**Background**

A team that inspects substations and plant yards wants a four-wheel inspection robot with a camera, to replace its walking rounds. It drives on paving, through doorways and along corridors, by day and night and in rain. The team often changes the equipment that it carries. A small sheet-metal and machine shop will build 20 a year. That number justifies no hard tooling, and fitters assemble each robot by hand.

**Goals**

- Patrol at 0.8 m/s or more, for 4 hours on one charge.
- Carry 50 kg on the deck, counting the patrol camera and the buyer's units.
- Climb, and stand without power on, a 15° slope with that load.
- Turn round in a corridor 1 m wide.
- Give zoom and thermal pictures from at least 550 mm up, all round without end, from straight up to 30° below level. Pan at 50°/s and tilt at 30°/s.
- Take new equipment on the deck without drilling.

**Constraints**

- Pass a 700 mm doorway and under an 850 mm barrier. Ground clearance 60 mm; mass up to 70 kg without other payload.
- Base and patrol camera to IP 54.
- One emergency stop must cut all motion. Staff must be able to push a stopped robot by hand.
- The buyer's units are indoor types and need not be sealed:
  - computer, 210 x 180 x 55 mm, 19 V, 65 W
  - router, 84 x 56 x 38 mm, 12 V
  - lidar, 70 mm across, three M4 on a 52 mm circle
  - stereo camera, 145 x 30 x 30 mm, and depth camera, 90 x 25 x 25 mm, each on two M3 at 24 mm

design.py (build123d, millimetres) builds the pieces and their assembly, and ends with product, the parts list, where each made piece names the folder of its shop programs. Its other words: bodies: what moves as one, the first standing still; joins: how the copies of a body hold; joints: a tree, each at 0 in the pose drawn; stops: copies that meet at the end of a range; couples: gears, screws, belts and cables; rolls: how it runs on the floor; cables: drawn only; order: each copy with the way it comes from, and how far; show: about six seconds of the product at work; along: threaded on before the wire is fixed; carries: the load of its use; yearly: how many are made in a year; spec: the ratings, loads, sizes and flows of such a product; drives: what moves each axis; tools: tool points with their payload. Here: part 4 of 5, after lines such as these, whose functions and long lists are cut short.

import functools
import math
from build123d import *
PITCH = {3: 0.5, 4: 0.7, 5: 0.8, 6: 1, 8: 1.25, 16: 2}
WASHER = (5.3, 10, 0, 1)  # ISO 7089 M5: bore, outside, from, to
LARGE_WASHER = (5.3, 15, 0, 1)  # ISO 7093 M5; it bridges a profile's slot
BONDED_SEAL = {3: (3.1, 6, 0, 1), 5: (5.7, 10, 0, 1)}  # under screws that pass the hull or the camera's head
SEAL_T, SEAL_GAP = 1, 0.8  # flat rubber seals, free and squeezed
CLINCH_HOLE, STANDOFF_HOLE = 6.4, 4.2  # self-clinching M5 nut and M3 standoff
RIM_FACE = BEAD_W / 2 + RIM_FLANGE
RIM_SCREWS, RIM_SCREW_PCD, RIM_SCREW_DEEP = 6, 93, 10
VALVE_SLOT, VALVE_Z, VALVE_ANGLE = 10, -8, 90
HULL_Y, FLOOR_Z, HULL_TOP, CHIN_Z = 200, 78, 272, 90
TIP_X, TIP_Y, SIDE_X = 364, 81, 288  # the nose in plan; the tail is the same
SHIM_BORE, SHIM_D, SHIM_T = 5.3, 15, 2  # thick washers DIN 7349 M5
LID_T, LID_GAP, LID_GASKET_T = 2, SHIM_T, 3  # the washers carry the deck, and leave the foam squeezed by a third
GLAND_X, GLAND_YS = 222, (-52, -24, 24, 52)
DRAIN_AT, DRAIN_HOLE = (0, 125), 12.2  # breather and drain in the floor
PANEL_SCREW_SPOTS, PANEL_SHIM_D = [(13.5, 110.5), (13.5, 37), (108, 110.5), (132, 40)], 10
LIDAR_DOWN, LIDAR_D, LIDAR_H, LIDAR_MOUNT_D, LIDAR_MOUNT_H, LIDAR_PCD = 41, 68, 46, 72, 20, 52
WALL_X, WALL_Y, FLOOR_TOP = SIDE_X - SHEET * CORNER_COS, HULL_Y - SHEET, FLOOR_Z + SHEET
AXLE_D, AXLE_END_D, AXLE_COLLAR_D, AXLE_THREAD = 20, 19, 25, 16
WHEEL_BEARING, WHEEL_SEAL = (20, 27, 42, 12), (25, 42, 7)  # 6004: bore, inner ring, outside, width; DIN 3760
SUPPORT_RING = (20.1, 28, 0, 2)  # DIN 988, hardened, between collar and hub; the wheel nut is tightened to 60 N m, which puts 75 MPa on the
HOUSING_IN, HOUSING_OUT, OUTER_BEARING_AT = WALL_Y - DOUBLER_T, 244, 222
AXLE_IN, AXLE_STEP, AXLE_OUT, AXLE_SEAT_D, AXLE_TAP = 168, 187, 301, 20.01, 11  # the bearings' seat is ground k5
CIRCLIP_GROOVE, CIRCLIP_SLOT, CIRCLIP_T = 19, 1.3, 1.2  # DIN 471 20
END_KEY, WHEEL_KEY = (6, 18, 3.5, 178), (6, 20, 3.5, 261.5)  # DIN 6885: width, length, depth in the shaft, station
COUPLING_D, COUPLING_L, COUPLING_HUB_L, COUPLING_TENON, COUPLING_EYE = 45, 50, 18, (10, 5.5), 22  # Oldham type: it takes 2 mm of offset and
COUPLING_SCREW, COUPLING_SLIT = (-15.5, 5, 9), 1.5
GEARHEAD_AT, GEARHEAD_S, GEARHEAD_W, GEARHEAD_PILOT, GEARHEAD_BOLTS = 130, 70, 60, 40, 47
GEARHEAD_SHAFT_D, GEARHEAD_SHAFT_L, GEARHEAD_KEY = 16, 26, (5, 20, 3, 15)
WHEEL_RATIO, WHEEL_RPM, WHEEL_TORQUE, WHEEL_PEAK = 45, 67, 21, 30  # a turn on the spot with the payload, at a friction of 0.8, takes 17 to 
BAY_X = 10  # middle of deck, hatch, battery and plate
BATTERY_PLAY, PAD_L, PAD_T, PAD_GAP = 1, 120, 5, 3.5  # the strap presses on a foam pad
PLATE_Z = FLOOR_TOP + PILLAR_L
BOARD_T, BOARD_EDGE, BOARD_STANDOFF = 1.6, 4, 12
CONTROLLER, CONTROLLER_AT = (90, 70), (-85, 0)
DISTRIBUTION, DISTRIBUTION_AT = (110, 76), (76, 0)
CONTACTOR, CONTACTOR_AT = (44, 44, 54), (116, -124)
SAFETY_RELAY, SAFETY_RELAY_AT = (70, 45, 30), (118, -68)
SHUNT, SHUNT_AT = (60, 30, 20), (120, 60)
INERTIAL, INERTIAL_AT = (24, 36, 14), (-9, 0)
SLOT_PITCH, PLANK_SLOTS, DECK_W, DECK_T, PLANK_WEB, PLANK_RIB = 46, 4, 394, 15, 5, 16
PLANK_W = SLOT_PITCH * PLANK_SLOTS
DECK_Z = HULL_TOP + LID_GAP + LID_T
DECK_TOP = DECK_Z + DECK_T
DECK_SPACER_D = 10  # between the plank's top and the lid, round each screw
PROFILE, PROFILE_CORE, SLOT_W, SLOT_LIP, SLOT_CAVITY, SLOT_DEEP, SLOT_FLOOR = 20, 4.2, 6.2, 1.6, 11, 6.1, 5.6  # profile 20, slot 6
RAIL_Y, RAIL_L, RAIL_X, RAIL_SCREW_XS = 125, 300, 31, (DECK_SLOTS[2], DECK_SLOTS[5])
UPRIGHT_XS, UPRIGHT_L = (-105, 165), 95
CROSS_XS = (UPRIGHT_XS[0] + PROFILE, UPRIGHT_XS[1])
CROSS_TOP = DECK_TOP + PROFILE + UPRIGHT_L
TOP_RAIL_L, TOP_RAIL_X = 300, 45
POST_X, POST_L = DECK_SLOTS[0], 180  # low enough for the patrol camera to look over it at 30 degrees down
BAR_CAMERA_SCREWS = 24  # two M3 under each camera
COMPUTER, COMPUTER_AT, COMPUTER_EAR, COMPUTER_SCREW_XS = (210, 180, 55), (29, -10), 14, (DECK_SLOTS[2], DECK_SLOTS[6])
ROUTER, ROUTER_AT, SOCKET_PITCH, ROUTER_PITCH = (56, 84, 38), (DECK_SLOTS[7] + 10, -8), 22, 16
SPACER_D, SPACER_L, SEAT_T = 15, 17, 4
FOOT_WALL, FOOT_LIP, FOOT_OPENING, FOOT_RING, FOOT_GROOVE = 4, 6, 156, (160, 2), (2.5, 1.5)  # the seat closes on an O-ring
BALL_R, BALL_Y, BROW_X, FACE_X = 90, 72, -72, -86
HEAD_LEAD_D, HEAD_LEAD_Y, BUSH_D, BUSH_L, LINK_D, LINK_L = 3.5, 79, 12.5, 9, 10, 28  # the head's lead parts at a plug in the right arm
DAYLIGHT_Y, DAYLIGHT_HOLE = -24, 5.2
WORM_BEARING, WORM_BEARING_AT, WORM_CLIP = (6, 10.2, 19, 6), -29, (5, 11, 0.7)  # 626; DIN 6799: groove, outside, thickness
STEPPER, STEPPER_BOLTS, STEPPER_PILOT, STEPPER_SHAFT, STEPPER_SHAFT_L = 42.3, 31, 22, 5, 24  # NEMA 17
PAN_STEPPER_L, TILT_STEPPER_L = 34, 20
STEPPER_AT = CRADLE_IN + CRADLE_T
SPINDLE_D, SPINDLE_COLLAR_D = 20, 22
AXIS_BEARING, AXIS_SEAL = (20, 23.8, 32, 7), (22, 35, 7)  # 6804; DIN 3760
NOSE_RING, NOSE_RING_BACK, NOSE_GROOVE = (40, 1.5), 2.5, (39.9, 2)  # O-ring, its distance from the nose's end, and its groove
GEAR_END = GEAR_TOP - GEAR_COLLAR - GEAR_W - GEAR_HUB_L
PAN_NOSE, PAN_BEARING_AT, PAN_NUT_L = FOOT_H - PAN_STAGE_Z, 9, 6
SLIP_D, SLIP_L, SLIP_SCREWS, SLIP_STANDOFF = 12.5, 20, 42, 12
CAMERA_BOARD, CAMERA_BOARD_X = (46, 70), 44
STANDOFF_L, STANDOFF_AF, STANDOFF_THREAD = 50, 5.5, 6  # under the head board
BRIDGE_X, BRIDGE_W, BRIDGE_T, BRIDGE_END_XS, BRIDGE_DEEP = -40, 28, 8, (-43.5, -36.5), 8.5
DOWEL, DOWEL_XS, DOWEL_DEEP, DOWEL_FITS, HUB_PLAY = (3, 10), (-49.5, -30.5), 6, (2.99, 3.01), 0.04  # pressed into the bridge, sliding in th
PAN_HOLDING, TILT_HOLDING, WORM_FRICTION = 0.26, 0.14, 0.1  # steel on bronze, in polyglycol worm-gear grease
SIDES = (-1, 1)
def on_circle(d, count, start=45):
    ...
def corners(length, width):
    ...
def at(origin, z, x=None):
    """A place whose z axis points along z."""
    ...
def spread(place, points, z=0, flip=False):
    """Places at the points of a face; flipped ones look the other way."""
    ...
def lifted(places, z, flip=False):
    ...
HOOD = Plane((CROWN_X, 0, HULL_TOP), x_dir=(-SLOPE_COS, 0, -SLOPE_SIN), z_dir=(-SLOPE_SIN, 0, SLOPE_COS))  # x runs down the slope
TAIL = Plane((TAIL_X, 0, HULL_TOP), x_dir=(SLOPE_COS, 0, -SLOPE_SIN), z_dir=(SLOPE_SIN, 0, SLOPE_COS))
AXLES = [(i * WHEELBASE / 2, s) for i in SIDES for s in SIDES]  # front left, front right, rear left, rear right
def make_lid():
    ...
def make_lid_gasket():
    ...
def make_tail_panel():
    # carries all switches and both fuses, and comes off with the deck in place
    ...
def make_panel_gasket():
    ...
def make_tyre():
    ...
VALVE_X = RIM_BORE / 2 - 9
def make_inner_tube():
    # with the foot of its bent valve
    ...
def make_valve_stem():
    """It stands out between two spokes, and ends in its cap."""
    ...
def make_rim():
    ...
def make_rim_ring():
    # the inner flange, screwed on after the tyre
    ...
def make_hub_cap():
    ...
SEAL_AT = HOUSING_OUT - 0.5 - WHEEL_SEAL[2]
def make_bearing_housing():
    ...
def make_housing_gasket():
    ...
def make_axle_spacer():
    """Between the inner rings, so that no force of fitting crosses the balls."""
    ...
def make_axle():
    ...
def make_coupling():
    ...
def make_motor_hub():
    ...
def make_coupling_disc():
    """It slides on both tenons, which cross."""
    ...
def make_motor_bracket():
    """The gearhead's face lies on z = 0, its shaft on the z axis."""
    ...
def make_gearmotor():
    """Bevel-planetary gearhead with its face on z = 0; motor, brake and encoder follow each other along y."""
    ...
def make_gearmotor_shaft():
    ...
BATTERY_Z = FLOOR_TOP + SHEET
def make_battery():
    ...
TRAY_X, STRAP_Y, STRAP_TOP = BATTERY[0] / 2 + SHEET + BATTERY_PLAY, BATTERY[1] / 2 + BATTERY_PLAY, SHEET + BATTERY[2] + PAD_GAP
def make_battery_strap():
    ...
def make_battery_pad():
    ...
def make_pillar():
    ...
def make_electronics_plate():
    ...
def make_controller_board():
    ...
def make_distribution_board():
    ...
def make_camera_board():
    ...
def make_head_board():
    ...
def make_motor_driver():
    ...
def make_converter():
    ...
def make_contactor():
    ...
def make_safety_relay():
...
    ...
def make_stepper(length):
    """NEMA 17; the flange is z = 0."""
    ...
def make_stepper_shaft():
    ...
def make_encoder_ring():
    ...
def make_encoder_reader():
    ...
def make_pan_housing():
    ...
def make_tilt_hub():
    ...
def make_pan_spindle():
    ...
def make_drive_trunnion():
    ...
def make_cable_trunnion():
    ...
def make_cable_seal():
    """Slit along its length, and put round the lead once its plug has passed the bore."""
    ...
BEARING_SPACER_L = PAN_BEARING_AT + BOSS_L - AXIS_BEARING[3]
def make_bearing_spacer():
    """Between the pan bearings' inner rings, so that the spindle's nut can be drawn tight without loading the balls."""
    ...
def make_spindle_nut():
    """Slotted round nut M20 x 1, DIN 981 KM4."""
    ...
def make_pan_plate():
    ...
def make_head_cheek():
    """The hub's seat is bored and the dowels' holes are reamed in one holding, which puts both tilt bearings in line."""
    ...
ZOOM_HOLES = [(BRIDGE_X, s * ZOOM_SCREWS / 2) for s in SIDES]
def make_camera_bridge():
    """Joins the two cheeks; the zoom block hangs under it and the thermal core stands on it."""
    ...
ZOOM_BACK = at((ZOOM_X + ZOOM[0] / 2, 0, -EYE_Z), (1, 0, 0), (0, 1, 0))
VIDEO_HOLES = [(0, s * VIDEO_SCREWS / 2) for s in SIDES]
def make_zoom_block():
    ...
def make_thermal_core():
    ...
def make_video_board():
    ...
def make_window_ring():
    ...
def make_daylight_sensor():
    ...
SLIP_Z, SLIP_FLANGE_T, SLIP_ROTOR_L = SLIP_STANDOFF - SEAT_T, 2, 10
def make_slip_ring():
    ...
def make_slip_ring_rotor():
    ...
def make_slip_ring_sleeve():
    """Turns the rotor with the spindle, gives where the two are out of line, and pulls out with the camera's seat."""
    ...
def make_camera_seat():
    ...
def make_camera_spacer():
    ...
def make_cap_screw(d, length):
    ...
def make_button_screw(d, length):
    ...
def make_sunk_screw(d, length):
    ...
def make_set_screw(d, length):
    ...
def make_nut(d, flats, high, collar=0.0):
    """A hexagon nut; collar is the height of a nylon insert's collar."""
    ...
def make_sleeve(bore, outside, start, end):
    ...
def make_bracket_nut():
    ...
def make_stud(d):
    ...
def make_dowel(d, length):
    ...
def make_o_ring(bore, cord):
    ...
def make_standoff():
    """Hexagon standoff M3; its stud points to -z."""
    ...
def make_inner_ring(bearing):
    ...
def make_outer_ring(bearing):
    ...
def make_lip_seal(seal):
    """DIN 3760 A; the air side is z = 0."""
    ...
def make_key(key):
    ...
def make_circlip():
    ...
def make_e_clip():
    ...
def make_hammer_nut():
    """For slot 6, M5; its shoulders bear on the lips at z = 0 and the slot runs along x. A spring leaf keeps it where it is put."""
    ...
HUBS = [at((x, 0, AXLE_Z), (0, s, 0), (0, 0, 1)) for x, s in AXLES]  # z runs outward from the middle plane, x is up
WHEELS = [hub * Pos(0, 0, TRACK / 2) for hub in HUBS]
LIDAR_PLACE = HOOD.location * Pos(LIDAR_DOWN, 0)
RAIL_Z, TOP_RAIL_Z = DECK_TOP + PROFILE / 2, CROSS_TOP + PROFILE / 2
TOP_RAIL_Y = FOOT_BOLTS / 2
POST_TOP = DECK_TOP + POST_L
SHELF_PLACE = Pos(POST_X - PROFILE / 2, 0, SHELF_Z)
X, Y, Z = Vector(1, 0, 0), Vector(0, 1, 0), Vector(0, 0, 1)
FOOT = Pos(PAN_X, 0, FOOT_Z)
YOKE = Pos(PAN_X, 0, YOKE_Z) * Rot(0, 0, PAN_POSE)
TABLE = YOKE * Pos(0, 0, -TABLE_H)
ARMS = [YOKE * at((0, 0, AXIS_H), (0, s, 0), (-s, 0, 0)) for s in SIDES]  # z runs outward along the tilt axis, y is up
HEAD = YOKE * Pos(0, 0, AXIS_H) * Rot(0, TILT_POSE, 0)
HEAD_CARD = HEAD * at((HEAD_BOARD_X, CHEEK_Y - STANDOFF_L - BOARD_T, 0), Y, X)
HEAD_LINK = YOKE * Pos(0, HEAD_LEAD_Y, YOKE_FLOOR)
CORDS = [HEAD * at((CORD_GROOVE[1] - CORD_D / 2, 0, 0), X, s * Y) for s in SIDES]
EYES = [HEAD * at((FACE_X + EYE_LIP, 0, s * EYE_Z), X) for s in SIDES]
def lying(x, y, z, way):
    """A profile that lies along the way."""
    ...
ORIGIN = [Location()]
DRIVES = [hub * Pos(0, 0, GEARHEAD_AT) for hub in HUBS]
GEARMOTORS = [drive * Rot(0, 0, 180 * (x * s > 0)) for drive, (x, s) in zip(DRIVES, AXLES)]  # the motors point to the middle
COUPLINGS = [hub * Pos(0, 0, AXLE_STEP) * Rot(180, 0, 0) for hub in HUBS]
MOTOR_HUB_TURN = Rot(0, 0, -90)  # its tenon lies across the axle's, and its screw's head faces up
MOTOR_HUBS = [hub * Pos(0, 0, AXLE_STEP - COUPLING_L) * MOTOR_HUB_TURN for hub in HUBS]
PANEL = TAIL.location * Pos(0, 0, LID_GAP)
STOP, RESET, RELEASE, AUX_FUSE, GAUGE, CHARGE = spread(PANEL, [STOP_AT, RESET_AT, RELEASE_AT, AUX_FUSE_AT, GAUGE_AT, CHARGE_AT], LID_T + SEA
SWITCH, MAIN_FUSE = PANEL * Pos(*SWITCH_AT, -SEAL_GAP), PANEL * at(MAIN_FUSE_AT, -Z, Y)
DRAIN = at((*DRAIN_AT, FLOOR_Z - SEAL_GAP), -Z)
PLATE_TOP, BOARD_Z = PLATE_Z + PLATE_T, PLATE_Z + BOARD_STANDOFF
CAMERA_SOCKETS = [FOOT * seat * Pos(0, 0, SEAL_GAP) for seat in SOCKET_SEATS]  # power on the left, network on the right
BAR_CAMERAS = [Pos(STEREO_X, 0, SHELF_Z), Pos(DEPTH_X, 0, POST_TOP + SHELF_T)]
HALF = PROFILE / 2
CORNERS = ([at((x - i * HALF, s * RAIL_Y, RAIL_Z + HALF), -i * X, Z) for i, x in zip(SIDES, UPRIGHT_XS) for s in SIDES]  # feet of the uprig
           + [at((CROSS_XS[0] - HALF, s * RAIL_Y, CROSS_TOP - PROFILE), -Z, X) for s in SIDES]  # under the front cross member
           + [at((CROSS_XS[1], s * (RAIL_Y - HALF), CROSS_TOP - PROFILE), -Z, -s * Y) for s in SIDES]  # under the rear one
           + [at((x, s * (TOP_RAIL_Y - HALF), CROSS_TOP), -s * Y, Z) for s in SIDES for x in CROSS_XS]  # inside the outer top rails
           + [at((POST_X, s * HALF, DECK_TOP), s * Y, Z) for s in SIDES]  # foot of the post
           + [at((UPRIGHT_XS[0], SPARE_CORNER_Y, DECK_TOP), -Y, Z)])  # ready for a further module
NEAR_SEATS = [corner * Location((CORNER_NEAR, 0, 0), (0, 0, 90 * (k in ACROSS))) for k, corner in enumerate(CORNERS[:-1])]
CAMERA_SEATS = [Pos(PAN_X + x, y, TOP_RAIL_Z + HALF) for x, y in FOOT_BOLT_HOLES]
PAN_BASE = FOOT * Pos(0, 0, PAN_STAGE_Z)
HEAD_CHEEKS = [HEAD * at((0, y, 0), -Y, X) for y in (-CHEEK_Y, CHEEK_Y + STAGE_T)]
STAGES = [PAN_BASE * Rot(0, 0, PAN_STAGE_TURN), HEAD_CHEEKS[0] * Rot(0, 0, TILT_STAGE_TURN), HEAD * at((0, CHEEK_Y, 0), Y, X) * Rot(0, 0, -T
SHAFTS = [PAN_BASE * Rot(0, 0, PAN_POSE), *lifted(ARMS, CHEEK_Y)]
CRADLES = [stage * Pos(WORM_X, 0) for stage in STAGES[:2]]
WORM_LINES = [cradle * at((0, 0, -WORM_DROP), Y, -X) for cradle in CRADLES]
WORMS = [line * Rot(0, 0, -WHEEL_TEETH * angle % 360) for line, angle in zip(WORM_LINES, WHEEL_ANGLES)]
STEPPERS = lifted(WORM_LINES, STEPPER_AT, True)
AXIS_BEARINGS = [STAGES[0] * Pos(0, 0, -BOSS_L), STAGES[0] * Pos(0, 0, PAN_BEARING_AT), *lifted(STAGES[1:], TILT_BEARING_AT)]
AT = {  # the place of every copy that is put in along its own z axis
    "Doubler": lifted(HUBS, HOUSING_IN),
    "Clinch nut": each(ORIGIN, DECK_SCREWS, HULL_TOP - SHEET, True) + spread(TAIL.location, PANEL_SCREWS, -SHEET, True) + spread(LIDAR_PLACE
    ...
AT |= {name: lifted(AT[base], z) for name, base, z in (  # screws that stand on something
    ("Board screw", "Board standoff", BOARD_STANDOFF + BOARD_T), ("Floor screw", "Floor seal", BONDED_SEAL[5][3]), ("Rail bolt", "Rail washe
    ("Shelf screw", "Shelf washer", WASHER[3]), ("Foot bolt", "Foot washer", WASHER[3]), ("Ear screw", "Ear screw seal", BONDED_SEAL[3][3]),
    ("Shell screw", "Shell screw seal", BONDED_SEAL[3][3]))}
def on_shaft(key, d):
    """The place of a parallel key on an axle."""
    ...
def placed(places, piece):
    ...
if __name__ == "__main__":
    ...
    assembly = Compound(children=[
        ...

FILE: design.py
        LIDAR_PLACE * Rot(0, 0, 180) * make_lidar_base(),  # Lidar base-1
        *placed(AT["Lidar base screw"], make_cap_screw(5, 14)),  # Lidar base screw
        LIDAR_PLACE * make_lidar_mount(),  # Lidar mount-1
        *placed(AT["Lidar set screw"], make_set_screw(5, 16)),  # Lidar set screw
        LIDAR_PLACE * Pos(0, 0, LIDAR_MOUNT_H) * make_lidar(),  # Lidar-1
        *placed(AT["Lidar screw"], make_cap_screw(4, 20)),  # Lidar screw
        TAIL.location * make_panel_gasket(),  # Panel gasket-1
        *placed(AT["Panel shim"], make_sleeve(SHIM_BORE, PANEL_SHIM_D, 0, SHIM_T)),  # Panel shim
        PANEL * make_tail_panel(),  # Tail panel-1
        *placed(AT["Panel screw"], make_button_screw(5, 10)),  # Panel screw
        *placed(AT["Panel seal"], make_sleeve(22, 28.5, 0, SEAL_T)),  # Panel seal
        *placed(AT["Socket seal"], make_sleeve(16, 21.5, 0, SEAL_T)),  # Socket seal
        STOP * make_stop_body(),  # Stop button body-1
        STOP * make_stop_head(),  # Stop button head-1
        STOP * make_sleeve(22, 29, -PANEL_GRIP - 6, -PANEL_GRIP),  # Stop button nut-1
        STOP * make_stop_contacts(),  # Stop button contacts-1
        RESET * make_reset_button(),  # Reset button-1
        RELEASE * make_socket(),  # Release socket-1
        RELEASE * Pos(0, 0, -PANEL_GRIP - 3) * make_nut(16, 19, 3),  # Release socket nut-1
        RELEASE * make_plug(),  # Release plug-1
        *placed(AT["Button nut"], make_nut(22, 25, 3)),  # Button nut
        SWITCH * make_main_switch(),  # Main switch-1
        SWITCH * Pos(0, 0, PANEL_GRIP) * make_nut(22, 25, 3),  # Switch nut-1
        *placed(AT["Fuse stud"], make_stud(4)),  # Fuse stud
        MAIN_FUSE * make_fuse_holder(),  # Main fuse-1
        *placed(AT["Fuse nut"], make_nut(4, 7, 3.2, 1.8)),  # Fuse nut
        AUX_FUSE * make_auxiliary_fuse(),  # Auxiliary fuse-1
        AUX_FUSE * Pos(0, 0, -PANEL_GRIP - 3) * make_nut(16, 19, 3),  # Auxiliary fuse nut-1
        GAUGE * make_charge_gauge(),  # Charge gauge-1
        GAUGE * make_sleeve(28, 35, -SEAL_T, 0),  # Gauge seal-1
        GAUGE * Pos(0, 0, -PANEL_GRIP - 3) * make_nut(28, 32, 3),  # Gauge nut-1
        CHARGE * make_socket(),  # Charge socket-1
        CHARGE * Pos(0, 0, -PANEL_GRIP - 3) * make_nut(16, 19, 3),  # Charge socket nut-1
        CHARGE * make_socket_cap(),  # Charge socket cap-1
        DRAIN * make_drain(),  # Drain-1
        DRAIN * make_sleeve(12, 17, -SEAL_T, 0),  # Drain seal-1
        Pos(*DRAIN_AT, FLOOR_TOP) * make_drain_nut(),  # Drain nut-1
        *placed(AT["Gland"], make_gland()),  # Gland
        *placed(AT["Gland nut"], make_nut(16, 19, 2.8)),  # Gland nut
        *placed(DRIVES, make_motor_bracket()),  # Motor bracket
        *placed(AT["Bracket nut"], make_bracket_nut()),  # Bracket nut
        *placed(GEARMOTORS, make_gearmotor()),  # Gearmotor
        *placed([drive * MOTOR_HUB_TURN for drive in DRIVES], make_gearmotor_shaft()),  # Gearmotor shaft
        *placed(AT["Gearhead screw"], make_cap_screw(5, 14)),  # Gearhead screw
        *placed(MOTOR_HUBS, make_motor_hub()),  # Motor hub
        *placed(lifted(HUBS, AXLE_STEP - COUPLING_L / 2), make_coupling_disc()),  # Coupling disc
        *placed(COUPLINGS, make_coupling()),  # Coupling
        *placed(AT["Coupling screw"], make_cap_screw(5, 16)),  # Coupling screw
        *placed(AT["Floor seal"], make_sleeve(*BONDED_SEAL[5])),  # Floor seal
        *placed(AT["Floor screw"], make_button_screw(5, 12)),  # Floor screw
        *placed(HUBS, make_bearing_housing()),  # Bearing housing
        *placed(lifted(HUBS, HULL_Y), make_housing_gasket()),  # Housing gasket
        *placed(AT["Housing bolt"], make_cap_screw(8, 20)),  # Housing bolt
        *placed(AT["Wheel bearing"], make_outer_ring(WHEEL_BEARING)),  # Wheel bearing outer ring
        *placed(AT["Wheel bearing"], make_inner_ring(WHEEL_BEARING)),  # Wheel bearing inner ring
        *placed(lifted(HUBS, SEAL_AT + WHEEL_SEAL[2], True), make_lip_seal(WHEEL_SEAL)),  # Axle seal
        *placed(HUBS, make_axle()),  # Axle
        *placed(lifted(HUBS, HOUSING_IN + WHEEL_BEARING[3]), make_axle_spacer()),  # Axle spacer
        *placed(AT["Support ring"], make_sleeve(*SUPPORT_RING)),  # Support ring
        *placed(lifted(HUBS, HOUSING_IN - CIRCLIP_T), make_circlip()),  # Circlip
        *placed([hub * on_shaft(END_KEY, AXLE_END_D) for hub in HUBS], make_key(END_KEY)),  # Coupling key
        *placed([hub * on_shaft(WHEEL_KEY, AXLE_D) for hub in HUBS], make_key(WHEEL_KEY)),  # Wheel key
        *placed(WHEELS, make_rim()),  # Rim
        *placed(lifted(WHEELS, -RIM_FACE), make_rim_ring()),  # Rim ring
        *placed(AT["Rim screw"], make_cap_screw(4, 12)),  # Rim screw
        *placed(WHEELS, make_tyre()),  # Tyre
        *placed([wheel * Rot(0, 0, VALVE_ANGLE) for wheel in WHEELS], make_inner_tube()),  # Inner tube
        *placed([wheel * Rot(0, 0, VALVE_ANGLE) * Pos(VALVE_X, 0) for wheel in WHEELS], make_valve_stem()),  # Valve stem
        *placed(AT["Wheel washer"], make_sleeve(17, 30, 0, 3)),  # Wheel washer
        *placed(AT["Wheel nut"], make_nut(16, 24, 14.8, 4.8)),  # Wheel nut
        *placed(AT["Hub cap"], make_hub_cap()),  # Hub cap
        *placed(AT["Hub cap screw"], make_sunk_screw(4, 10)),  # Hub cap screw
        Pos(BAY_X, 0, BATTERY_Z) * make_battery(),  # Battery-1
        Pos(0, 0, FLOOR_TOP) * make_battery_strap(),  # Battery strap-1
        Pos(0, 0, FLOOR_TOP + STRAP_TOP - PAD_T) * make_battery_pad(),  # Battery pad-1
        *placed(AT["Strap nut"], make_nut(5, 8, 4.7, 1.5)),  # Strap nut
        *placed(AT["Pillar"], make_pillar()),  # Pillar
        *placed(AT["Plate screw"], make_button_screw(5, 10)),  # Plate screw
        Pos(BAY_X, 0, PLATE_Z) * make_electronics_plate(),  # Electronics plate-1
        *placed(AT["Motor driver"], make_motor_driver()),  # Motor driver
        AT["Converter"][0] * make_converter(),  # Converter 19 V-1
        AT["Converter"][1] * make_converter(),  # Converter 12 V-1
        AT["Converter"][2] * make_converter(),  # Converter 5 V-1
        Pos(*CONTACTOR_AT, PLATE_TOP) * make_contactor(),  # Contactor-1
        Pos(*SAFETY_RELAY_AT, PLATE_TOP) * make_safety_relay(),  # Safety relay-1
        Pos(*SHUNT_AT, PLATE_TOP) * make_shunt_regulator(),  # Shunt regulator-1
        Pos(*INERTIAL_AT, PLATE_TOP) * make_inertial_unit(),  # Inertial unit-1
        *placed(AT["Module screw"], make_cap_screw(4, 6)),  # Module screw
        *placed(AT["Board standoff"], make_sleeve(3, STANDOFF_HOLE, 0, BOARD_STANDOFF)),  # Board standoff
        Pos(*CONTROLLER_AT, BOARD_Z) * make_controller_board(),  # Controller board-1
        Pos(*DISTRIBUTION_AT, BOARD_Z) * make_distribution_board(),  # Distribution board-1
        *placed(AT["Board screw"], make_cap_screw(3, 6)),  # Board screw
        Pos(BAY_X, 0, HULL_TOP) * make_lid_gasket(),  # Lid gasket-1
        *placed(AT["Deck shim"], make_sleeve(SHIM_BORE, SHIM_D, 0, SHIM_T)),  # Deck shim
        Pos(BAY_X, 0, HULL_TOP + LID_GAP) * make_lid(),  # Lid-1
        lying(PLANK_XS[0], 0, DECK_Z, -Y) * make_front_plank(),  # Front plank-1
        lying(PLANK_XS[1], 0, DECK_Z, -Y) * make_rear_plank(),  # Rear plank-1
        *placed(AT["Deck spacer"], make_sleeve(SHIM_BORE, DECK_SPACER_D, 0, DECK_T - PLANK_WEB)),  # Deck spacer
        *placed(AT["Deck screw"], make_button_screw(5, 25)),  # Deck screw
        *placed([Location((BAY_X - PLANK_W, s * DECK_W / 2, DECK_TOP), (0, 0, -90 * (s > 0))) for s in SIDES], make_corner_guard()),  # Corner guard
        *placed([lying(RAIL_X, s * RAIL_Y, RAIL_Z, X) for s in SIDES], make_base_rail()),  # Base rail
        *placed([Pos(x, s * RAIL_Y, CROSS_TOP - UPRIGHT_L / 2) for x in UPRIGHT_XS for s in SIDES], make_upright()),  # Upright
        lying(CROSS_XS[0], 0, CROSS_TOP - HALF, Y) * make_front_cross_member(),  # Front cross member-1
        lying(CROSS_XS[1], 0, CROSS_TOP - HALF, Y) * make_rear_cross_member(),  # Rear cross member-1
        *placed([lying(TOP_RAIL_X, s * TOP_RAIL_Y, TOP_RAIL_Z, X) for s in SIDES], make_top_rail()),  # Top rail
        lying(TOP_RAIL_X, 0, TOP_RAIL_Z, X) * make_middle_rail(),  # Middle rail-1
        Pos(POST_X, 0, DECK_TOP + POST_L / 2) * make_sensor_post(),  # Sensor post-1
        *placed(AT["Post screw"], make_button_screw(5, 16)),  # Post screw
        *placed(CORNERS, make_corner_bracket()),  # Corner bracket
        *placed(AT["Hammer nut"], make_hammer_nut()),  # Hammer nut
        *placed(AT["Corner screw"], make_cap_screw(5, 8)),  # Corner screw
        *placed(AT["Rail washer"], make_sleeve(*LARGE_WASHER)),  # Rail washer
        *placed(AT["Rail bolt"], make_button_screw(5, 25)),  # Rail bolt
        Pos(*COMPUTER_AT, DECK_TOP) * make_computer(),  # Computer-1
        Pos(*ROUTER_AT, DECK_TOP) * make_router(),  # Router-1
        Pos(*ROUTER_AT, DECK_TOP) * Pos(*ANTENNA_AT, ROUTER[2]) * make_radio_stick(),  # Radio stick-1
        *placed(AT["Box screw"], make_cap_screw(5, 8)),  # Box screw
        SHELF_PLACE * make_stereo_shelf(),  # Stereo shelf-1
        Pos(POST_X, 0, POST_TOP) * make_depth_shelf(),  # Depth shelf-1
        *placed(AT["Shelf washer"], make_sleeve(*WASHER)),  # Shelf washer
        *placed(AT["Shelf screw"], make_button_screw(5, 10)),  # Shelf screw
        BAR_CAMERAS[0] * make_stereo_camera(),  # Stereo camera-1
        BAR_CAMERAS[0] * make_stereo_camera_front(),  # Stereo camera front-1
        BAR_CAMERAS[1] * make_depth_camera(),  # Depth camera-1
        BAR_CAMERAS[1] * make_depth_camera_front(),  # Depth camera front-1
        *placed(AT["Bar camera screw"], make_cap_screw(3, 8)),  # Bar camera screw
        *placed(CAMERA_SEATS, make_camera_spacer()),  # Camera spacer
        FOOT * Pos(0, 0, -SEAT_T) * make_camera_seat(),  # Camera seat-1
        FOOT * make_camera_foot(),  # Camera foot-1
        *placed(AT["Foot washer"], make_sleeve(*WASHER)),  # Foot washer
        *placed(AT["Foot bolt"], make_cap_screw(5, 50)),  # Foot bolt
        FOOT * Pos(0, 0, FOOT_GROOVE[1] - FOOT_RING[1] / 2) * make_o_ring(*FOOT_RING),  # Foot ring-1
        *placed(AT["Seat screw"], make_cap_screw(4, 12)),  # Seat screw
        CAMERA_SOCKETS[0] * make_socket(),  # Camera socket-1
        CAMERA_SOCKETS[1] * make_socket(),  # Network socket-1
        CAMERA_SOCKETS[0] * make_plug(),  # Camera plug-1
        CAMERA_SOCKETS[1] * make_plug(),  # Network plug-1
        FOOT * Pos(CAMERA_BOARD_X, 0, BOARD_STANDOFF - SEAT_T) * make_camera_board(),  # Camera board-1
        *placed(AT["Slip ring standoff"], make_sleeve(3, STANDOFF_HOLE, 0, SLIP_STANDOFF)),  # Slip ring standoff
        FOOT * Pos(0, 0, SLIP_Z) * make_slip_ring(),  # Slip ring-1
        FOOT * Pos(0, 0, SLIP_Z) * make_slip_ring_rotor(),  # Slip ring rotor-1
        FOOT * Pos(0, 0, SLIP_Z) * make_slip_ring_sleeve(),  # Slip ring sleeve-1
        *placed(AT["Slip ring screw"], make_cap_screw(3, 6)),  # Slip ring screw
        PAN_BASE * make_pan_plate(),  # Pan plate-1
        *placed(AT["Pan plate screw"], make_cap_screw(4, 12)),  # Pan plate screw
        STAGES[0] * make_pan_housing(),  # Pan housing-1
        *placed(STAGES[1:], make_tilt_hub()),  # Tilt hub
        *placed(AT["Hub screw"], make_sunk_screw(3, 8)),  # Hub screw
        *placed(AT["Nose ring"], make_o_ring(*NOSE_RING)),  # Nose ring
        *placed(AXIS_BEARINGS, make_outer_ring(AXIS_BEARING)),  # Axis bearing outer ring
        *placed(AXIS_BEARINGS, make_inner_ring(AXIS_BEARING)),  # Axis bearing inner ring
        SHAFTS[0] * Pos(0, 0, PAN_BEARING_AT - BEARING_SPACER_L) * make_bearing_spacer(),  # Bearing spacer-1
        *placed(AT["Axis seal"], make_lip_seal(AXIS_SEAL)),  # Axis seal
        SHAFTS[0] * make_pan_spindle(),  # Pan spindle-1
        SHAFTS[0] * Pos(0, 0, GEAR_END) * Rot(180, 0, 0) * make_spindle_nut(),  # Spindle nut-1
        SHAFTS[1] * make_drive_trunnion(),  # Drive trunnion-1
        SHAFTS[2] * make_cable_trunnion(),  # Cable trunnion-1
        *placed(AT["Cable seal"], make_cable_seal()),  # Cable seal
        *placed(SHAFTS[:2], make_encoder_ring()),  # Encoder ring
        *placed(STAGES[:2], make_encoder_reader()),  # Encoder reader
        *placed(AT["Reader screw"], make_cap_screw(3, 16)),  # Reader screw
        *placed(SHAFTS[:2], make_worm_wheel()),  # Worm wheel
        *placed(AT["Gear screw"], make_set_screw(4, 6)),  # Gear screw
        *placed(CRADLES, make_worm_bracket()),  # Worm bracket
        *placed(AT["Cradle screw"], make_cap_screw(4, 8)),  # Cradle screw
        *placed(WORMS, make_worm()),  # Worm
        *placed(AT["Worm screw"], make_set_screw(3, 4)),  # Worm screw
        *placed(lifted(WORM_LINES, WORM_BEARING_AT), make_outer_ring(WORM_BEARING)),  # Worm bearing outer ring
        *placed(lifted(WORM_LINES, WORM_BEARING_AT), make_inner_ring(WORM_BEARING)),  # Worm bearing inner ring
        *placed(lifted(WORM_LINES, WORM_BEARING_AT - WORM_CLIP[2]), make_e_clip()),  # Worm clip
        *placed(AT["Keeper screw"], make_button_screw(4, 6)),  # Keeper screw
        STEPPERS[0] * make_stepper(PAN_STEPPER_L),  # Pan motor-1
        STEPPERS[1] * make_stepper(TILT_STEPPER_L),  # Tilt motor-1
        lifted(WORMS, STEPPER_AT, True)[0] * make_stepper_shaft(),  # Pan motor shaft-1
        lifted(WORMS, STEPPER_AT, True)[1] * make_stepper_shaft(),  # Tilt motor shaft-1
        *placed(AT["Stepper screw"], make_cap_screw(3, 8)),  # Stepper screw
        TABLE * make_turntable(),  # Turntable-1
        *placed(AT["Turntable screw"], make_cap_screw(4, 8)),  # Turntable screw
        YOKE * make_yoke(),  # Yoke-1
        *placed(AT["Yoke screw"], make_cap_screw(4, 12)),  # Yoke screw
        YOKE * Pos(0, HEAD_LEAD_Y) * make_sleeve(LINK_D - 0.3, BUSH_D + 0.3, 0, BUSH_L),  # Socket bush-1
        HEAD_LINK * make_head_socket(),  # Head socket-1
        HEAD_LINK * make_head_plug(),  # Head plug-1
        *placed(ARMS, make_yoke_arm()),  # Yoke arm
        *placed(AT["Arm screw"], make_cap_screw(4, 12)),  # Arm screw
        *placed(AT["Trunnion screw"], make_cap_screw(3, 16)),  # Trunnion screw
        HEAD * make_camera_bridge(),  # Camera bridge-1
        *placed(HEAD_CHEEKS, make_head_cheek()),  # Head cheek
        *placed(AT["Dowel"], make_dowel(*DOWEL)),  # Dowel
        *placed(AT["Cheek screw"], make_cap_screw(3, 10)),  # Cheek screw
        *placed(AT["Head standoff"], make_standoff()),  # Head standoff
        HEAD_CARD * make_head_board(),  # Head board-1
        *placed(AT["Head board screw"], make_cap_screw(3, 6)),  # Head board screw
        HEAD * make_zoom_block(),  # Zoom block-1
        *placed(AT["Zoom screw"], make_sunk_screw(3, 12)),  # Zoom screw
        HEAD * make_thermal_core(),  # Thermal core-1
        *placed(AT["Thermal screw"], make_cap_screw(3, 8)),  # Thermal screw
        HEAD * ZOOM_BACK * make_video_board(),  # Video board-1
        *placed(AT["Video screw"], make_cap_screw(3, 8)),  # Video screw
        HEAD * make_front_shell(),  # Front shell-1
        HEAD * make_rear_shell(),  # Rear shell-1
        *placed(CORDS, make_seam_cord()),  # Seam cord
        EYES[0] * make_window(),  # Glass window-1
        EYES[1] * make_window(),  # Thermal window-1
        *placed(AT["Window ring"], make_window_ring()),  # Window ring
        HEAD * at((FACE_X, DAYLIGHT_Y, 0), X) * make_daylight_sensor(),  # Daylight sensor-1
        *placed(AT["Ear screw seal"], make_sleeve(*BONDED_SEAL[3])),  # Ear screw seal
        *placed(AT["Ear screw"], make_cap_screw(3, 20)),  # Ear screw
        *placed(AT["Shell screw seal"], make_sleeve(*BONDED_SEAL[3])),  # Shell screw seal
        *placed(AT["Shell screw"], make_cap_screw(3, 40)),  # Shell screw
    ])


# ---------------------------------------------------------------- pieces
YELLOW, WHITE, BLACK, STEEL, ALLOY = "#f2a900 paint", "white paint", "black plastic", "steel DC01", "aluminium 6061-T6"
MADE = [  # names, material, finish
    ("Tub", "structural steel S355", YELLOW),
    ("Top plate, Nose band, Chin band, Tail band, Hood cheek, Chin plate, Battery tray", STEEL, YELLOW),
    ("Cross rib, Side rib, Hatch beam, Doubler", "mild steel S235", YELLOW),
    ("Tail panel", "aluminium 5052-H32", YELLOW),
    ("Battery strap", STEEL, "zinc steel"),
    ("Front pane, Side pane", "acrylic", "#1c0f0c plastic"),
    ("Lid gasket, Panel gasket, Battery pad", "foam", "black rubber"),
    ("Housing gasket", "rubber NBR", "black rubber"),
    ("Axle", "steel C45", "zinc steel"),
    ("Worm, Axle spacer", "steel C45", "blackened steel"),
    ("Pan spindle, Drive trunnion, Cable trunnion", "stainless steel 303", "stainless steel"),
    ("Worm wheel", "phosphor bronze", "bronze"),
    ("Lidar mount", ALLOY, YELLOW),
    ("Turntable", ALLOY, WHITE),
    ("Hub cap", ALLOY, "chrome"),
    ("Window ring", ALLOY, "black anodised aluminium"),
    ("Rim, Rim ring, Bearing housing, Pillar, Lidar base, Camera spacer, Camera seat, Pan plate, Pan housing, Bearing spacer, Tilt hub, Worm bracket, Head cheek, Camera bridge", ALLOY, "aluminium"),
    ("Lid, Motor bracket, Electronics plate, Stereo shelf, Depth shelf", "aluminium 5052-H32", "aluminium"),
    ("Front plank, Rear plank, Base rail, Upright, Front cross member, Rear cross member, Top rail, Middle rail, Sensor post", "aluminium 6063-T6", "aluminium"),
    ("Camera foot, Yoke, Yoke arm, Front shell, Rear shell", "aluminium A356", WHITE),
    ("Corner guard", "PA12", "light grey plastic"),
    ("Controller board, Distribution board, Camera board, Head board", "FR4", "green plastic")]
STANDARD = {
    "ISO4762 M3x6": "Board screw, Head board screw, Slip ring screw", "ISO4762 M3x8": "Bar camera screw, Stepper screw, Thermal screw, Video screw",
    "ISO4762 M3x10": "Cheek screw", "ISO4762 M3x16": "Reader screw, Trunnion screw", "ISO4762 M3x20": "Ear screw", "ISO4762 M3x40": "Shell screw",
    "ISO4762 M4x6": "Module screw", "ISO4762 M4x8": "Cradle screw, Turntable screw", "ISO4762 M4x20": "Lidar screw",
    "ISO4762 M4x12": "Rim screw, Yoke screw, Seat screw, Arm screw, Pan plate screw", "ISO4762 M5x8": "Corner screw, Box screw",
    "ISO4762 M5x14": "Gearhead screw, Lidar base screw", "ISO4762 M5x16": "Coupling screw", "ISO4762 M5x50": "Foot bolt", "ISO4762 M8x20": "Housing bolt",
    "ISO7380 M4x6": "Keeper screw", "ISO7380 M5x10": "Panel screw, Plate screw, Shelf screw", "ISO7380 M5x12": "Floor screw", "ISO7380 M5x16": "Post screw",
    "ISO7380 M5x25": "Deck screw, Rail bolt", "ISO10642 M3x8": "Hub screw", "ISO10642 M3x12": "Zoom screw", "ISO10642 M4x10": "Hub cap screw",
    "ISO4026 M3x4": "Worm screw", "ISO4026 M4x6": "Gear screw", "ISO4026 M5x16": "Lidar set screw", "ISO2338 3x10": "Dowel",
    "ISO10511 M4": "Fuse nut", "ISO7040 M5": "Strap nut", "ISO7040 M16": "Wheel nut", "ISO7089 M16": "Wheel washer", "ISO7089 M5": "Shelf washer, Foot washer",
    "DIN6799 5": "Worm clip", "CLINCH M5": "Bracket nut", "STUD M4x12": "Fuse stud", "STUD M5x12": "Strap stud", "STANDOFF M3x12": "Board standoff, Slip ring standoff",
    "GLAND M16": "Gland", "ORING 40x1.5": "Nose ring", "ORING 160x2": "Foot ring",
    "BEARING 6004": "Wheel bearing outer ring, Wheel bearing inner ring", "BEARING 6804": "Axis bearing outer ring, Axis bearing inner ring",
    "BEARING 626": "Worm bearing outer ring, Worm bearing inner ring"}


def thread(d, start, end, pitch=None, male=False):
    return {"male": male, "d": d, "pitch": pitch or PITCH[d], "from": list(start), "to": list(end)}


def tapped(d, spots, start, end, pitch=None, male=False):
    return [thread(d, (x, y, start), (x, y, end), pitch, male) for x, y in spots]


def unit(name, material, finish, grams, threads=None, **words):
    return {"bought": name, "material": material, "finish": finish, "grams": grams, **({"threads": threads} if threads else {}), **words}


MIDDLE = [(0, 0)]
GEARMOTOR = f"brushless right-angle gear motor 24 V 200 W, {WHEEL_RATIO}:1, {WHEEL_RPM} rpm, {WHEEL_TORQUE} N m, with spring brake and encoder"
PAN_MOTOR, TILT_MOTOR = (f"stepper motor with plug, 42 x {length}, 1 A, {torque} N m" for length, torque in ((PAN_STEPPER_L, PAN_HOLDING), (TILT_STEPPER_L, TILT_HOLDING)))
STOP_BUTTON = "emergency stop button 22 mm, 30 mm head, twist release, 2 NC, IP65"
TYRE, SLIP_RING = "pneumatic tyre 10 x 3.50-4 with inner tube, 254 x 84, 135 kg", "capsule slip ring 12.5 mm, 12 ways, 2 A, for Ethernet"
ENCODER, STEREO_CAMERA, DEPTH_CAMERA = "magnetic encoder ring and reader 38, bore 20, absolute, 3.3 V", "USB stereo camera 5 V 2 W", "USB depth camera 5 V 3.5 W"
CHARGE_SOCKET, AUXILIARY_FUSE = "sealed round panel socket M16, 2 pins, 10 A, with cap", "sealed panel fuse holder M16, with 10 A 58 V fuse"
DRAIN_PLUG = "breather and drain plug M12, with castellated nut, IP66"
RELEASE_SOCKET = "sealed round panel socket M16, 5 pins, 5 A, with nut"
SOCKET_THREADS = tapped(16, MIDDLE, -SOCKET_BACK, 0, 1.5, True) + tapped(16, MIDDLE, SOCKET_FLANGE[1], SOCKET_FRONT, 1, True)
PLUG_THREAD, BUTTON_THREAD = tapped(16, MIDDLE, 5.5, SOCKET_FRONT, 1), tapped(22, MIDDLE, -13, 0, 1, True)
CLAMP_THREAD = [thread(5, (COUPLING_SCREW[0], -COUPLING_SLIT / 2, COUPLING_SCREW[2]), (COUPLING_SCREW[0], -14, COUPLING_SCREW[2]))]
STEPPER_THREADS = tapped(3, corners(STEPPER_BOLTS, STEPPER_BOLTS), 0, -4.5)
BAR_THREADS = tapped(3, [(0, s * BAR_CAMERA_SCREWS / 2) for s in SIDES], 0, 5)
UNITS = {
    "Gearmotor": unit(GEARMOTOR, "aluminium", "black paint", 2080, tapped(5, corners(GEARHEAD_BOLTS, GEARHEAD_BOLTS), 0, -10)),
    "Gearmotor shaft": unit(GEARMOTOR, "steel C45", "bright steel", 90),
    **{name: unit(f"Oldham coupling hub 45, clamp type, bore {bore} with keyway, 50 N m", "aluminium", "aluminium", grams, CLAMP_THREAD)
       for name, bore, grams in (("Coupling", AXLE_END_D, 63), ("Motor hub", GEARHEAD_SHAFT_D, 67))},
    "Coupling disc": unit("Oldham coupling disc 45, with through hole, 50 N m", "acetal (POM)", BLACK, 20),
    "Support ring": unit("support ring DIN 988 S 20 x 28 x 2, hardened steel", "spring steel", "bright steel", 4.7),
    "Tyre": unit(TYRE, "rubber", "black rubber", 850),
    "Inner tube": unit(TYRE, "butyl rubber", "black rubber", 183, flexible=True),
    "Valve stem": unit(TYRE, "brass", "chrome", 7),
    "Axle seal": unit("rotary shaft seal 25 x 42 x 7, type A, nbr", "rubber", "black rubber", 12),
    "Axis seal": unit("rotary shaft seal 22 x 35 x 7, type A, nbr", "rubber", "black rubber", 9),
    "Circlip": unit("shaft circlip DIN 471 20 x 1.2, groove 19 x 1.3", "spring steel", "blackened spring steel", 1.3),
    "Coupling key": unit("parallel key DIN6885 A 6 x 6 x 18, steel C45", "steel C45", "bright steel", 4.7),
    "Wheel key": unit("parallel key DIN6885 A 6 x 6 x 20, steel C45", "steel C45", "bright steel", 5.3),
    "Battery": unit("LiFePO4 battery pack 25.6 V 32 Ah, 80 A, with protection board, thermistor and fused charge port", "ABS", "blue plastic", 6900),
    "Motor driver": unit("dual brushless servo driver 24 V, 2 x 15 A, CAN, with safe torque off", "aluminium", "black paint", 320),
    "Converter 19 V": unit("DC-DC converter 24 V to 19 V 5 A, potted", "aluminium", "aluminium", 110),
    "Converter 12 V": unit("DC-DC converter 24 V to 12 V 3 A, potted", "aluminium", "aluminium", 110),
    "Converter 5 V": unit("DC-DC converter 24 V to 5 V 3 A, common ground, potted", "aluminium", "aluminium", 110),
    "Contactor": unit("DC contactor 100 A, coil 24 V 3 W, with auxiliary and mirror contacts", "PA6", BLACK, 190),
    "Safety relay": unit("safety relay 24 V 2 W, two channels, monitored reset, 6 A", "PA6", "yellow plastic", 110),
    "Shunt regulator": unit("shunt regulator 31 V with braking resistor, 100 W for 10 s", "aluminium", "aluminium", 70),
    "Main fuse": unit("fuse holder with 60 A 58 V fuse", "PA6", BLACK, 30),
    "Auxiliary fuse": unit(AUXILIARY_FUSE, "PA6", BLACK, 12, tapped(16, MIDDLE, -10, 0, 1.5, True)),
    "Auxiliary fuse nut": unit(AUXILIARY_FUSE, "PA6", BLACK, 0.5, tapped(16, MIDDLE, 0, 3, 1.5)),
    "Reset button": unit("push button 22 mm, 1 NO, IP65", "PA6", "blue plastic", 20, BUTTON_THREAD),
    "Release socket": unit(RELEASE_SOCKET, "zinc", "nickel", 15, SOCKET_THREADS),
    "Release socket nut": unit(RELEASE_SOCKET, "brass", "nickel", 2.6, tapped(16, MIDDLE, 0, 3, 1.5)),
    "Release plug": unit("sealed round cable plug M16, 5 contacts, 5 A, bridged, its cable entry closed", "zinc", "nickel", 24, PLUG_THREAD),
    "Drain": unit(DRAIN_PLUG, "PA6", BLACK, 3, tapped(12, MIDDLE, -8, 0, 1.5, True)),
    "Drain nut": unit(DRAIN_PLUG, "PA6", BLACK, 0.6, tapped(12, MIDDLE, 0, 4, 1.5)),

    **{name: unit(f"flat sealing ring {size} x 1, EPDM", "rubber EPDM", "black rubber", 0.3)
       for name, size in (("Panel seal", "22 x 28.5"), ("Socket seal", "16 x 21.5"), ("Gauge seal", "28 x 35"), ("Drain seal", "12 x 17"))},
    "Inertial unit": unit("inertial measurement unit 5 V, serial", "aluminium", "orange paint", 25),
    "Main switch": unit("battery isolator switch 48 V 100 A, 22 mm, IP65", "PA6", BLACK, 120, tapped(22, MIDDLE, 0, 9, 1, True)),
    **{name: unit("thin panel nut M22x1, hexagon 25, 3 thick, brass", "brass", "nickel", 4.5, tapped(22, MIDDLE, 0, 3, 1)) for name in ("Switch nut", "Button nut")},
    "Charge gauge": unit("round panel battery meter 24 V, 28 mm, IP65", "ABS", BLACK, 18, tapped(28, MIDDLE, -15, 0, 1.5, True)),
    "Gauge nut": unit("thin panel nut M28x1.5, hexagon 32, 3 thick, nylon", "PA6", BLACK, 1, tapped(28, MIDDLE, 0, 3, 1.5)),
    "Stop button body": unit(STOP_BUTTON, "PA6", BLACK, 14, tapped(22, MIDDLE, -13, -0.5, 1.5, True)),
    "Stop button head": unit(STOP_BUTTON, "PA6", "red plastic", 9),
    "Stop button nut": unit(STOP_BUTTON, "PA6", "grey plastic", 4, tapped(22, MIDDLE, -PANEL_GRIP - 6, -PANEL_GRIP, 1.5)),
    "Stop button contacts": unit(STOP_BUTTON, "PA6", "grey plastic", 28),
    "Charge socket": unit(CHARGE_SOCKET, "zinc", "nickel", 15, SOCKET_THREADS),
    "Charge socket nut": unit(CHARGE_SOCKET, "brass", "nickel", 2.6, tapped(16, MIDDLE, 0, 3, 1.5)),
    "Charge socket cap": unit(CHARGE_SOCKET, "zinc", "nickel", 6, PLUG_THREAD),
    **{f"{name} socket": unit(f"sealed round panel socket M16, {pins} pins, 5 A", "zinc", "nickel", 15, SOCKET_THREADS) for name, pins in (("Camera", 3), ("Network", 4))},
    **{f"{name} plug": unit(f"sealed round cable plug M16, {pins} contacts, 5 A", "zinc", "nickel", 24, PLUG_THREAD) for name, pins in (("Camera", 3), ("Network", 4))},
    "Head socket": unit("sealed cable socket M8, 12 contacts, 1 A, moulded on", "TPU", BLACK, 5, tapped(8, MIDDLE, LINK_L, LINK_L - 7, 1)),
    "Head plug": unit("sealed cable plug M8, 12 pins, 1 A, moulded on", "TPU", BLACK, 6, tapped(8, MIDDLE, LINK_L - 6, LINK_L, 1, True)),
    "Socket bush": unit("slit rubber bush 9.7 x 12.8, 9 long, EPDM", "rubber EPDM", "black rubber", 0.6),
    "Cable seal": unit("slit sealing insert 3.5 x 12.2, 6 long, silicone", "silicone", "white rubber", 0.7),
    "Seam cord": unit("round silicone cord 2 mm, cut to length", "silicone", "white rubber", 0.8),
    "Head standoff": unit("male-female hexagon standoff M3 x 50 + 6, 5.5 across flats, brass", "brass", "nickel", 11.13,
                          tapped(3, MIDDLE, -1.5 * PITCH[3], -STANDOFF_THREAD, male=True) + tapped(3, MIDDLE, STANDOFF_L, STANDOFF_L - STANDOFF_THREAD)),
    "Gland nut": unit("thin panel nut M16x1.5, hexagon 19, 2.8 thick, brass", "brass", "nickel", 2.6, tapped(16, MIDDLE, 0, 2.8, 1.5)),
    "Deck shim": unit("thick washer DIN 7349 M5, 5.3 x 15 x 2, steel", "mild steel", "zinc steel", 2.4),
    "Panel shim": unit("aluminium round spacer M5 x 2, plain, outside 10", "aluminium", "aluminium", 0.3),
    "Rail washer": unit("large or penny washer ISO7093 M5, 15 x 1, zinc steel", "mild steel", "zinc steel", 1.2),
    "Deck spacer": unit("aluminium round spacer M5 x 10, plain, outside 10", "aluminium", "aluminium", 1.5),
    "Clinch nut": unit("blind self-clinching nut M5, closed end, for a hole of 6.4", "mild steel", "zinc steel", 2, tapped(5, MIDDLE, -1.4, 5.7)),
    "Floor seal": unit("bonded seal M5, 5.7 x 10 x 1, nitrile", "mild steel", "zinc steel", 0.3),
    **{name: unit("sealing washer M3, 3.1 x 6 x 1, steel with a bonded nitrile lip", "mild steel", "zinc steel", 0.1) for name in ("Ear screw seal", "Shell screw seal")},
    "Pane seal": unit("polyurethane sealant, one bead", "rubber", "black rubber", 1),
    "Slip ring sleeve": unit("silicone tube 4.8 x 11.2, 6 long", "silicone", "white rubber", 0.55),
    "Corner bracket": unit("die-cast corner bracket 28 x 28 x 20 for profile 20", "aluminium", "aluminium", 12),
    "Hammer nut": unit("hammer nut with spring leaf for profile 20, slot 6, M5, steel", "mild steel", "zinc steel", 1, tapped(5, MIDDLE, 1.3, -3.1)),
    "Lidar": unit("360 degree lidar 5 V 3 W, USB", "PC", "#10131f plastic", 200, tapped(4, on_circle(LIDAR_PCD, 3, 0), 0, 10)),
    "Computer": unit("box computer 19 V 65 W", "aluminium", "black paint", 1900),
    "Router": unit("wireless router 12 V 5 W, two Ethernet ports, USB", "ABS", "white plastic", 150),
    "Radio stick": unit("USB radio modem", "ABS", "#c8581e plastic", 15),
    "Stereo camera": unit(STEREO_CAMERA, "aluminium", "aluminium", 140, BAR_THREADS),
    "Stereo camera front": unit(STEREO_CAMERA, "glass", BLACK, 12),
    "Depth camera": unit(DEPTH_CAMERA, "aluminium", "aluminium", 66, BAR_THREADS),
    "Depth camera front": unit(DEPTH_CAMERA, "glass", BLACK, 6),
    "Slip ring": unit(SLIP_RING, "ABS", BLACK, 8),
    "Slip ring rotor": unit(SLIP_RING, "ABS", BLACK, 3),
    "Spindle nut": unit("slotted round nut DIN 981 KM4, M20x1", "steel C45", "bright steel", 19, tapped(SPINDLE_D, MIDDLE, 0, PAN_NUT_L, 1)),
    "Encoder ring": unit(ENCODER, "stainless steel 430", "blackened steel", 35),
    "Encoder reader": unit(ENCODER, "zinc", "nickel", 10),
    "Pan motor": unit(PAN_MOTOR, "laminated steel", "black paint", 216, STEPPER_THREADS),
    "Pan motor shaft": unit(PAN_MOTOR, "stainless steel 303", "ground steel", 4),
    "Tilt motor": unit(TILT_MOTOR, "laminated steel", "black paint", 136, STEPPER_THREADS),
    "Tilt motor shaft": unit(TILT_MOTOR, "stainless steel 303", "ground steel", 4),
    "Zoom block": unit("zoom camera block 30 x, 12 V 4 W", "aluminium", "black paint", 260,
                       tapped(3, ZOOM_HOLES, -BRIDGE_T / 2, -BRIDGE_T / 2 - 6) + [thread(3, spot.position, spot.position - 6 * X) for spot in spread(ZOOM_BACK, VIDEO_HOLES)]),
    "Thermal core": unit("thermal camera core 640 x 512 with 25 mm lens, 12 V 2 W", "aluminium", "black paint", 150),
    "Video board": unit("two-channel network video encoder 12 V 3 W, with zoom block connector and RS-485 port", "FR4", "green plastic", 20),
    "Glass window": unit("coated optical window 54 x 2", "glass", "#14161a plastic", 12),
    "Thermal window": unit("coated germanium window 54 x 2", "glass", "#1a1826 plastic", 24),
    "Daylight sensor": unit("ambient light sensor, 5 mm", "PC", BLACK, 0.3)}

PIECES = {name: {"folder": name.lower().replace(" ", "_"), "material": material, "finish": finish} for names, material, finish in MADE for name in names.split(", ")}
PIECES |= {name: {"bought": size} for size, names in STANDARD.items() for name in names.split(", ")} | UNITS
PIECES["Rim"]["inside"] = "black paint"
PIECES["Gland"]["finish"] = BLACK
for bright in "Deck screw, Rail bolt, Corner screw, Box screw, Shelf screw, Panel screw, Foot bolt, Yoke screw, Arm screw, Trunnion screw, Ear screw, Shell screw, Hub cap screw".split(", "):
    PIECES[bright]["finish"] = "zinc steel"


# ---------------------------------------------------------------- bodies, joins and order of assembly
def copies(names, *numbers):
    """The copies of these numbers; without numbers the first, or all that have places in AT."""
    return [f"{name}-{k}" for name in names.split(", ") for k in numbers or range(1, len(AT.get(name, ORIGIN)) + 1)]


def share(k, size):
    """The numbers of the k-th set of so many copies."""
    return range((k - 1) * size + 1, k * size + 1)


def xyz(vector):
    return [round(value, 4) + 0.0 for value in Vector(vector)]


def point(place, x=0, y=0, z=0):
    return (place * Pos(x, y, z)).position


def way(place, local=Z):
    """A direction of a place, in the robot's frame."""
    return point(place, *local) - place.position


def put(names, direction, travel, *numbers):
    return [{"put": [names] if names[0] == "@" else copies(names, *numbers), "from": xyz(direction), "travel": travel}]


def drive_in(name, travel, *numbers):
    """Steps for copies that come along their own z axes; those from one side share a step."""
    sides = {}
    for k in numbers or range(1, len(AT[name]) + 1):
        sides.setdefault(tuple(xyz(way(AT[name][k - 1]))), []).append(k)
    return [step for side, alike in sides.items() for step in put(name, side, travel, *alike)]


def along(names, moves, *numbers):
    return [{"put": [names] if names[0] == "@" else copies(names, *numbers), "path": [xyz(move) for move in moves]}]


def aside(group, first, number, steps):
    """A unit that is built on the bench, on its first piece."""
    return [{"group": group, "steps": [{"put": copies(first, number)}, *steps]}]


def nuts(seats, direction):
    """Hammer nuts are slid to these seats from the end of their slot."""
    spots = [xyz(place.position) for place in AT["Hammer nut"]]
    return put("Hammer nut", direction, DECK_W + PROFILE, *[spots.index(xyz(point(seat, z=-SLOT_LIP))) + 1 for seat in seats])


def corner(k):
    """Sets a corner bracket on its first member."""
    return put("Corner bracket", way(CORNERS[k], X + Z).normalized(), 30, k + 1) + drive_in("Corner screw", 15, k + 1)


def far_screws(*corners_):
    return drive_in("Corner screw", 12, *[len(NEAR_SEATS) + k + 1 for k in corners_])


def floor_screws(k):
    return drive_in("Floor seal", 10, *share(k, 4)) + drive_in("Floor screw", 15, *share(k, 4))


def drive_steps(k):
    """The axle plugs into the disc as its housing enters the wall. The motor's hub slides on its key to suit, and is clamped last, so the disc bears no thrust."""
    x, s = AXLES[k - 1]
    out, to_hatch, inner, outer = s * Y, -math.copysign(95, x) * X, 2 * k - 1, 2 * k
    return [*aside(f"drive {k}", "Motor bracket", k, [
                *drive_in("Bracket nut", 5, *share(k, 4)), *put("Gearmotor, Gearmotor shaft", -out, 30, k), *drive_in("Gearhead screw", 20, *share(k, 4)),
                *put("Motor hub", out, 25, k), *put("Coupling disc", out, 10, k)]),
            *along(f"@drive {k}", [70 * Z, -30 * out, to_hatch, 160 * Z]),
            *floor_screws(k),
            *aside(f"axle {k}", "Axle", k, [  # each inner ring is pressed on by its own face
                *put("Wheel bearing outer ring, Wheel bearing inner ring", -out, 70, outer), *put("Axle spacer", -out, 60, k), *put("Bearing housing", -out, 80, k),
                *put("Wheel bearing outer ring, Wheel bearing inner ring", -out, 40, inner), *put("Circlip", -out, 25, k), *put("Axle seal", out, 70, k),
                *put("Support ring", out, 60, k), *put("Coupling key", Z, 10, k), *put("Wheel key", Z, 10, k), *put("Coupling", -out, 25, k), *drive_in("Coupling screw", 30, outer),
                *put("Housing gasket", -out, 40, k)]),
            *put(f"@axle {k}", out, 45), *drive_in("Housing bolt", 25, *share(k, 4)), *along("Coupling screw", [70 * Z, to_hatch, 160 * Z], inner),
            *aside(f"wheel {k}", "Rim", k, [*put("Tyre, Inner tube, Valve stem", -out, 90, k), *put("Rim ring", -out, 20, k), *drive_in("Rim screw", 20, *share(k, RIM_SCREWS))]),
            *put(f"@wheel {k}", out, 90)]


def bearing_steps(number, direction):
    return put("Axis bearing outer ring, Axis bearing inner ring", direction, 25, number)


def hub_steps(k, housing, bearings, shaft_):
    """Housing, bearings, seal and shaft go onto the plate of a stage."""
    out = way(STAGES[k - 1])
    return [*put(housing[0], out, 20, housing[1]), *drive_in("Hub screw", 15, *share(k, 4)), *put("Nose ring", out, 10, k), *bearings, *put("Axis seal", out, 15, k), *put(shaft_, out, 75)]


def worm_steps(k, motor):
    stage, along = STAGES[k - 1], way(WORM_LINES[k - 1])
    return [*put("Encoder ring", -way(stage), 40, k), *put("Encoder reader", -way(stage), 45, k), *drive_in("Reader screw", 40, *share(k, 2)),
            *put("Worm wheel", -way(stage), 35, k), *drive_in("Gear screw", 10, k),
            *aside(f"worm {k}", "Worm bracket", k, [
                *put("Worm", along, 60, k), *put("Worm bearing outer ring, Worm bearing inner ring", -along, 15, k), *put("Worm clip", way(stage, X), 8, k),
                *drive_in("Keeper screw", 12, *share(k, 2)), *put(f"{motor}, {motor} shaft", along, 30), *drive_in("Stepper screw", 10, *share(k, 4)),
                *drive_in("Worm screw", 10, k)]),
            *put(f"@worm {k}", way(stage, X), 60), *drive_in("Cradle screw", 45, *share(k, 4))]


BACK, RIGHT, TOP = (way(HEAD, axis) for axis in (X, Y, Z))
OUTWARD = TAIL.z_dir
PANEL_STEPS = aside("panel", "Tail panel", 1, [
    *put("Fuse stud", OUTWARD, 15, 1, 2), *put("Main fuse", -OUTWARD, 15), *drive_in("Fuse nut", 15), *put("Panel seal", -OUTWARD, 5, 3), *put("Main switch", -OUTWARD, 25),
    *put("Switch nut", OUTWARD, 20), *drive_in("Panel seal", 5, 1, 2), *drive_in("Socket seal", 5, 1, 2, 5), *put("Gauge seal", OUTWARD, 5),
    *put("Stop button body, Stop button head", OUTWARD, 20), *put("Stop button nut", -OUTWARD, 15), *put("Stop button contacts", -OUTWARD, 10),
    *put("Reset button, Release socket, Auxiliary fuse, Charge gauge, Charge socket", OUTWARD, 45), *drive_in("Button nut", 40),
    *put("Auxiliary fuse nut, Gauge nut, Charge socket nut, Release socket nut", -OUTWARD, 35), *put("Charge socket cap, Release plug", OUTWARD, 15)])
HULL_STEPS = [
    {"put": ["Tub-1"]}, *put("Strap stud", -Z, 15, 1, 2), *put("Cross rib", Z, 200, 1, 2), *put("Doubler", Y, 20, 1, 3), *put("Doubler", -Y, 20, 2, 4),
    *put("Side rib", Y, 20, 1, 3), *put("Side rib", -Y, 20, 2, 4), *put("Hatch beam", Z, 30, 1, 2), *put("Battery tray", Z, 200),
    *put("Chin plate", -X, 20, 1), *put("Chin plate", X, 20, 2), *put("Chin band", -X, 90), *put("Nose band", -X, 90), *put("Tail band", X, 90),
    *aside("top", "Top plate", 1, drive_in("Clinch nut", 5)), *put("@top", Z, 100), *put("Hood cheek", Z, 80, 1, 2),
    *[step for k, s in enumerate(SIDES, 1) for step in along("Side pane", [-s * 70 * Y, TIP_X * X, HULL_TOP * Z], k)], *along("Front pane", [TIP_X * X, HULL_TOP * Z]),
    {"put": copies("Pane seal", 1, 2), "in_place": "poured"},
    *put("Lidar base", HOOD.z_dir, 10), *drive_in("Lidar base screw", 25),
    *aside("lidar", "Lidar mount", 1, [*put("Lidar", HOOD.z_dir, 10), *drive_in("Lidar screw", 30)]), *put("@lidar", HOOD.z_dir, 20), *drive_in("Lidar set screw", 20),
    *[step for k in share(1, len(GLAND_YS)) for step in along("Gland nut", [-30 * Z, 120 * X], k)], *drive_in("Gland", 12),  # the nuts are held through the tail's opening
    *put("Drain seal", -Z, 5), *put("Drain", -Z, 15), *put("Drain nut", Z, 200),
    *[step for k in (1, 2, 3, 4) for step in drive_steps(k)], *drive_in("Wheel washer", 35), *drive_in("Wheel nut", 30), *drive_in("Hub cap", 30), *drive_in("Hub cap screw", 15),
    *put("Battery", Z, 200), *aside("strap", "Battery strap", 1, put("Battery pad", -Z, 10)), *put("@strap", Z, 200), *drive_in("Strap nut", 15), *drive_in("Pillar", 200), *floor_screws(5),
    *aside("electronics", "Electronics plate", 1, [
        *put("Board standoff", -Z, 15, *share(1, 8)), *put("Motor driver, Converter 19 V, Converter 12 V, Converter 5 V, Contactor, Safety relay, Shunt regulator, Inertial unit", Z, 20),
        *drive_in("Module screw", 50), *put("Controller board, Distribution board", Z, 40), *drive_in("Board screw", 15, *share(1, 8))]),
    *put("@electronics", Z, 100), *drive_in("Plate screw", 15),
    *put("Panel gasket", OUTWARD, 10), *drive_in("Panel shim", 10), *PANEL_STEPS, *put("@panel", OUTWARD, 60), *drive_in("Panel screw", 15),
    *put("Lid gasket", Z, 10), *drive_in("Deck shim", 10), *put("Lid", Z, 10),
    *aside("front deck", "Front plank", 1, [*drive_in("Deck spacer", 15, *share(1, 4)), *put("Sensor post", Z, 20), *drive_in("Post screw", 30)]), *put("@front deck", Z, 20),
    *aside("rear deck", "Rear plank", 1, drive_in("Deck spacer", 15, *share(2, 4))), *put("@rear deck", Z, 20), *drive_in("Deck screw", 30)]
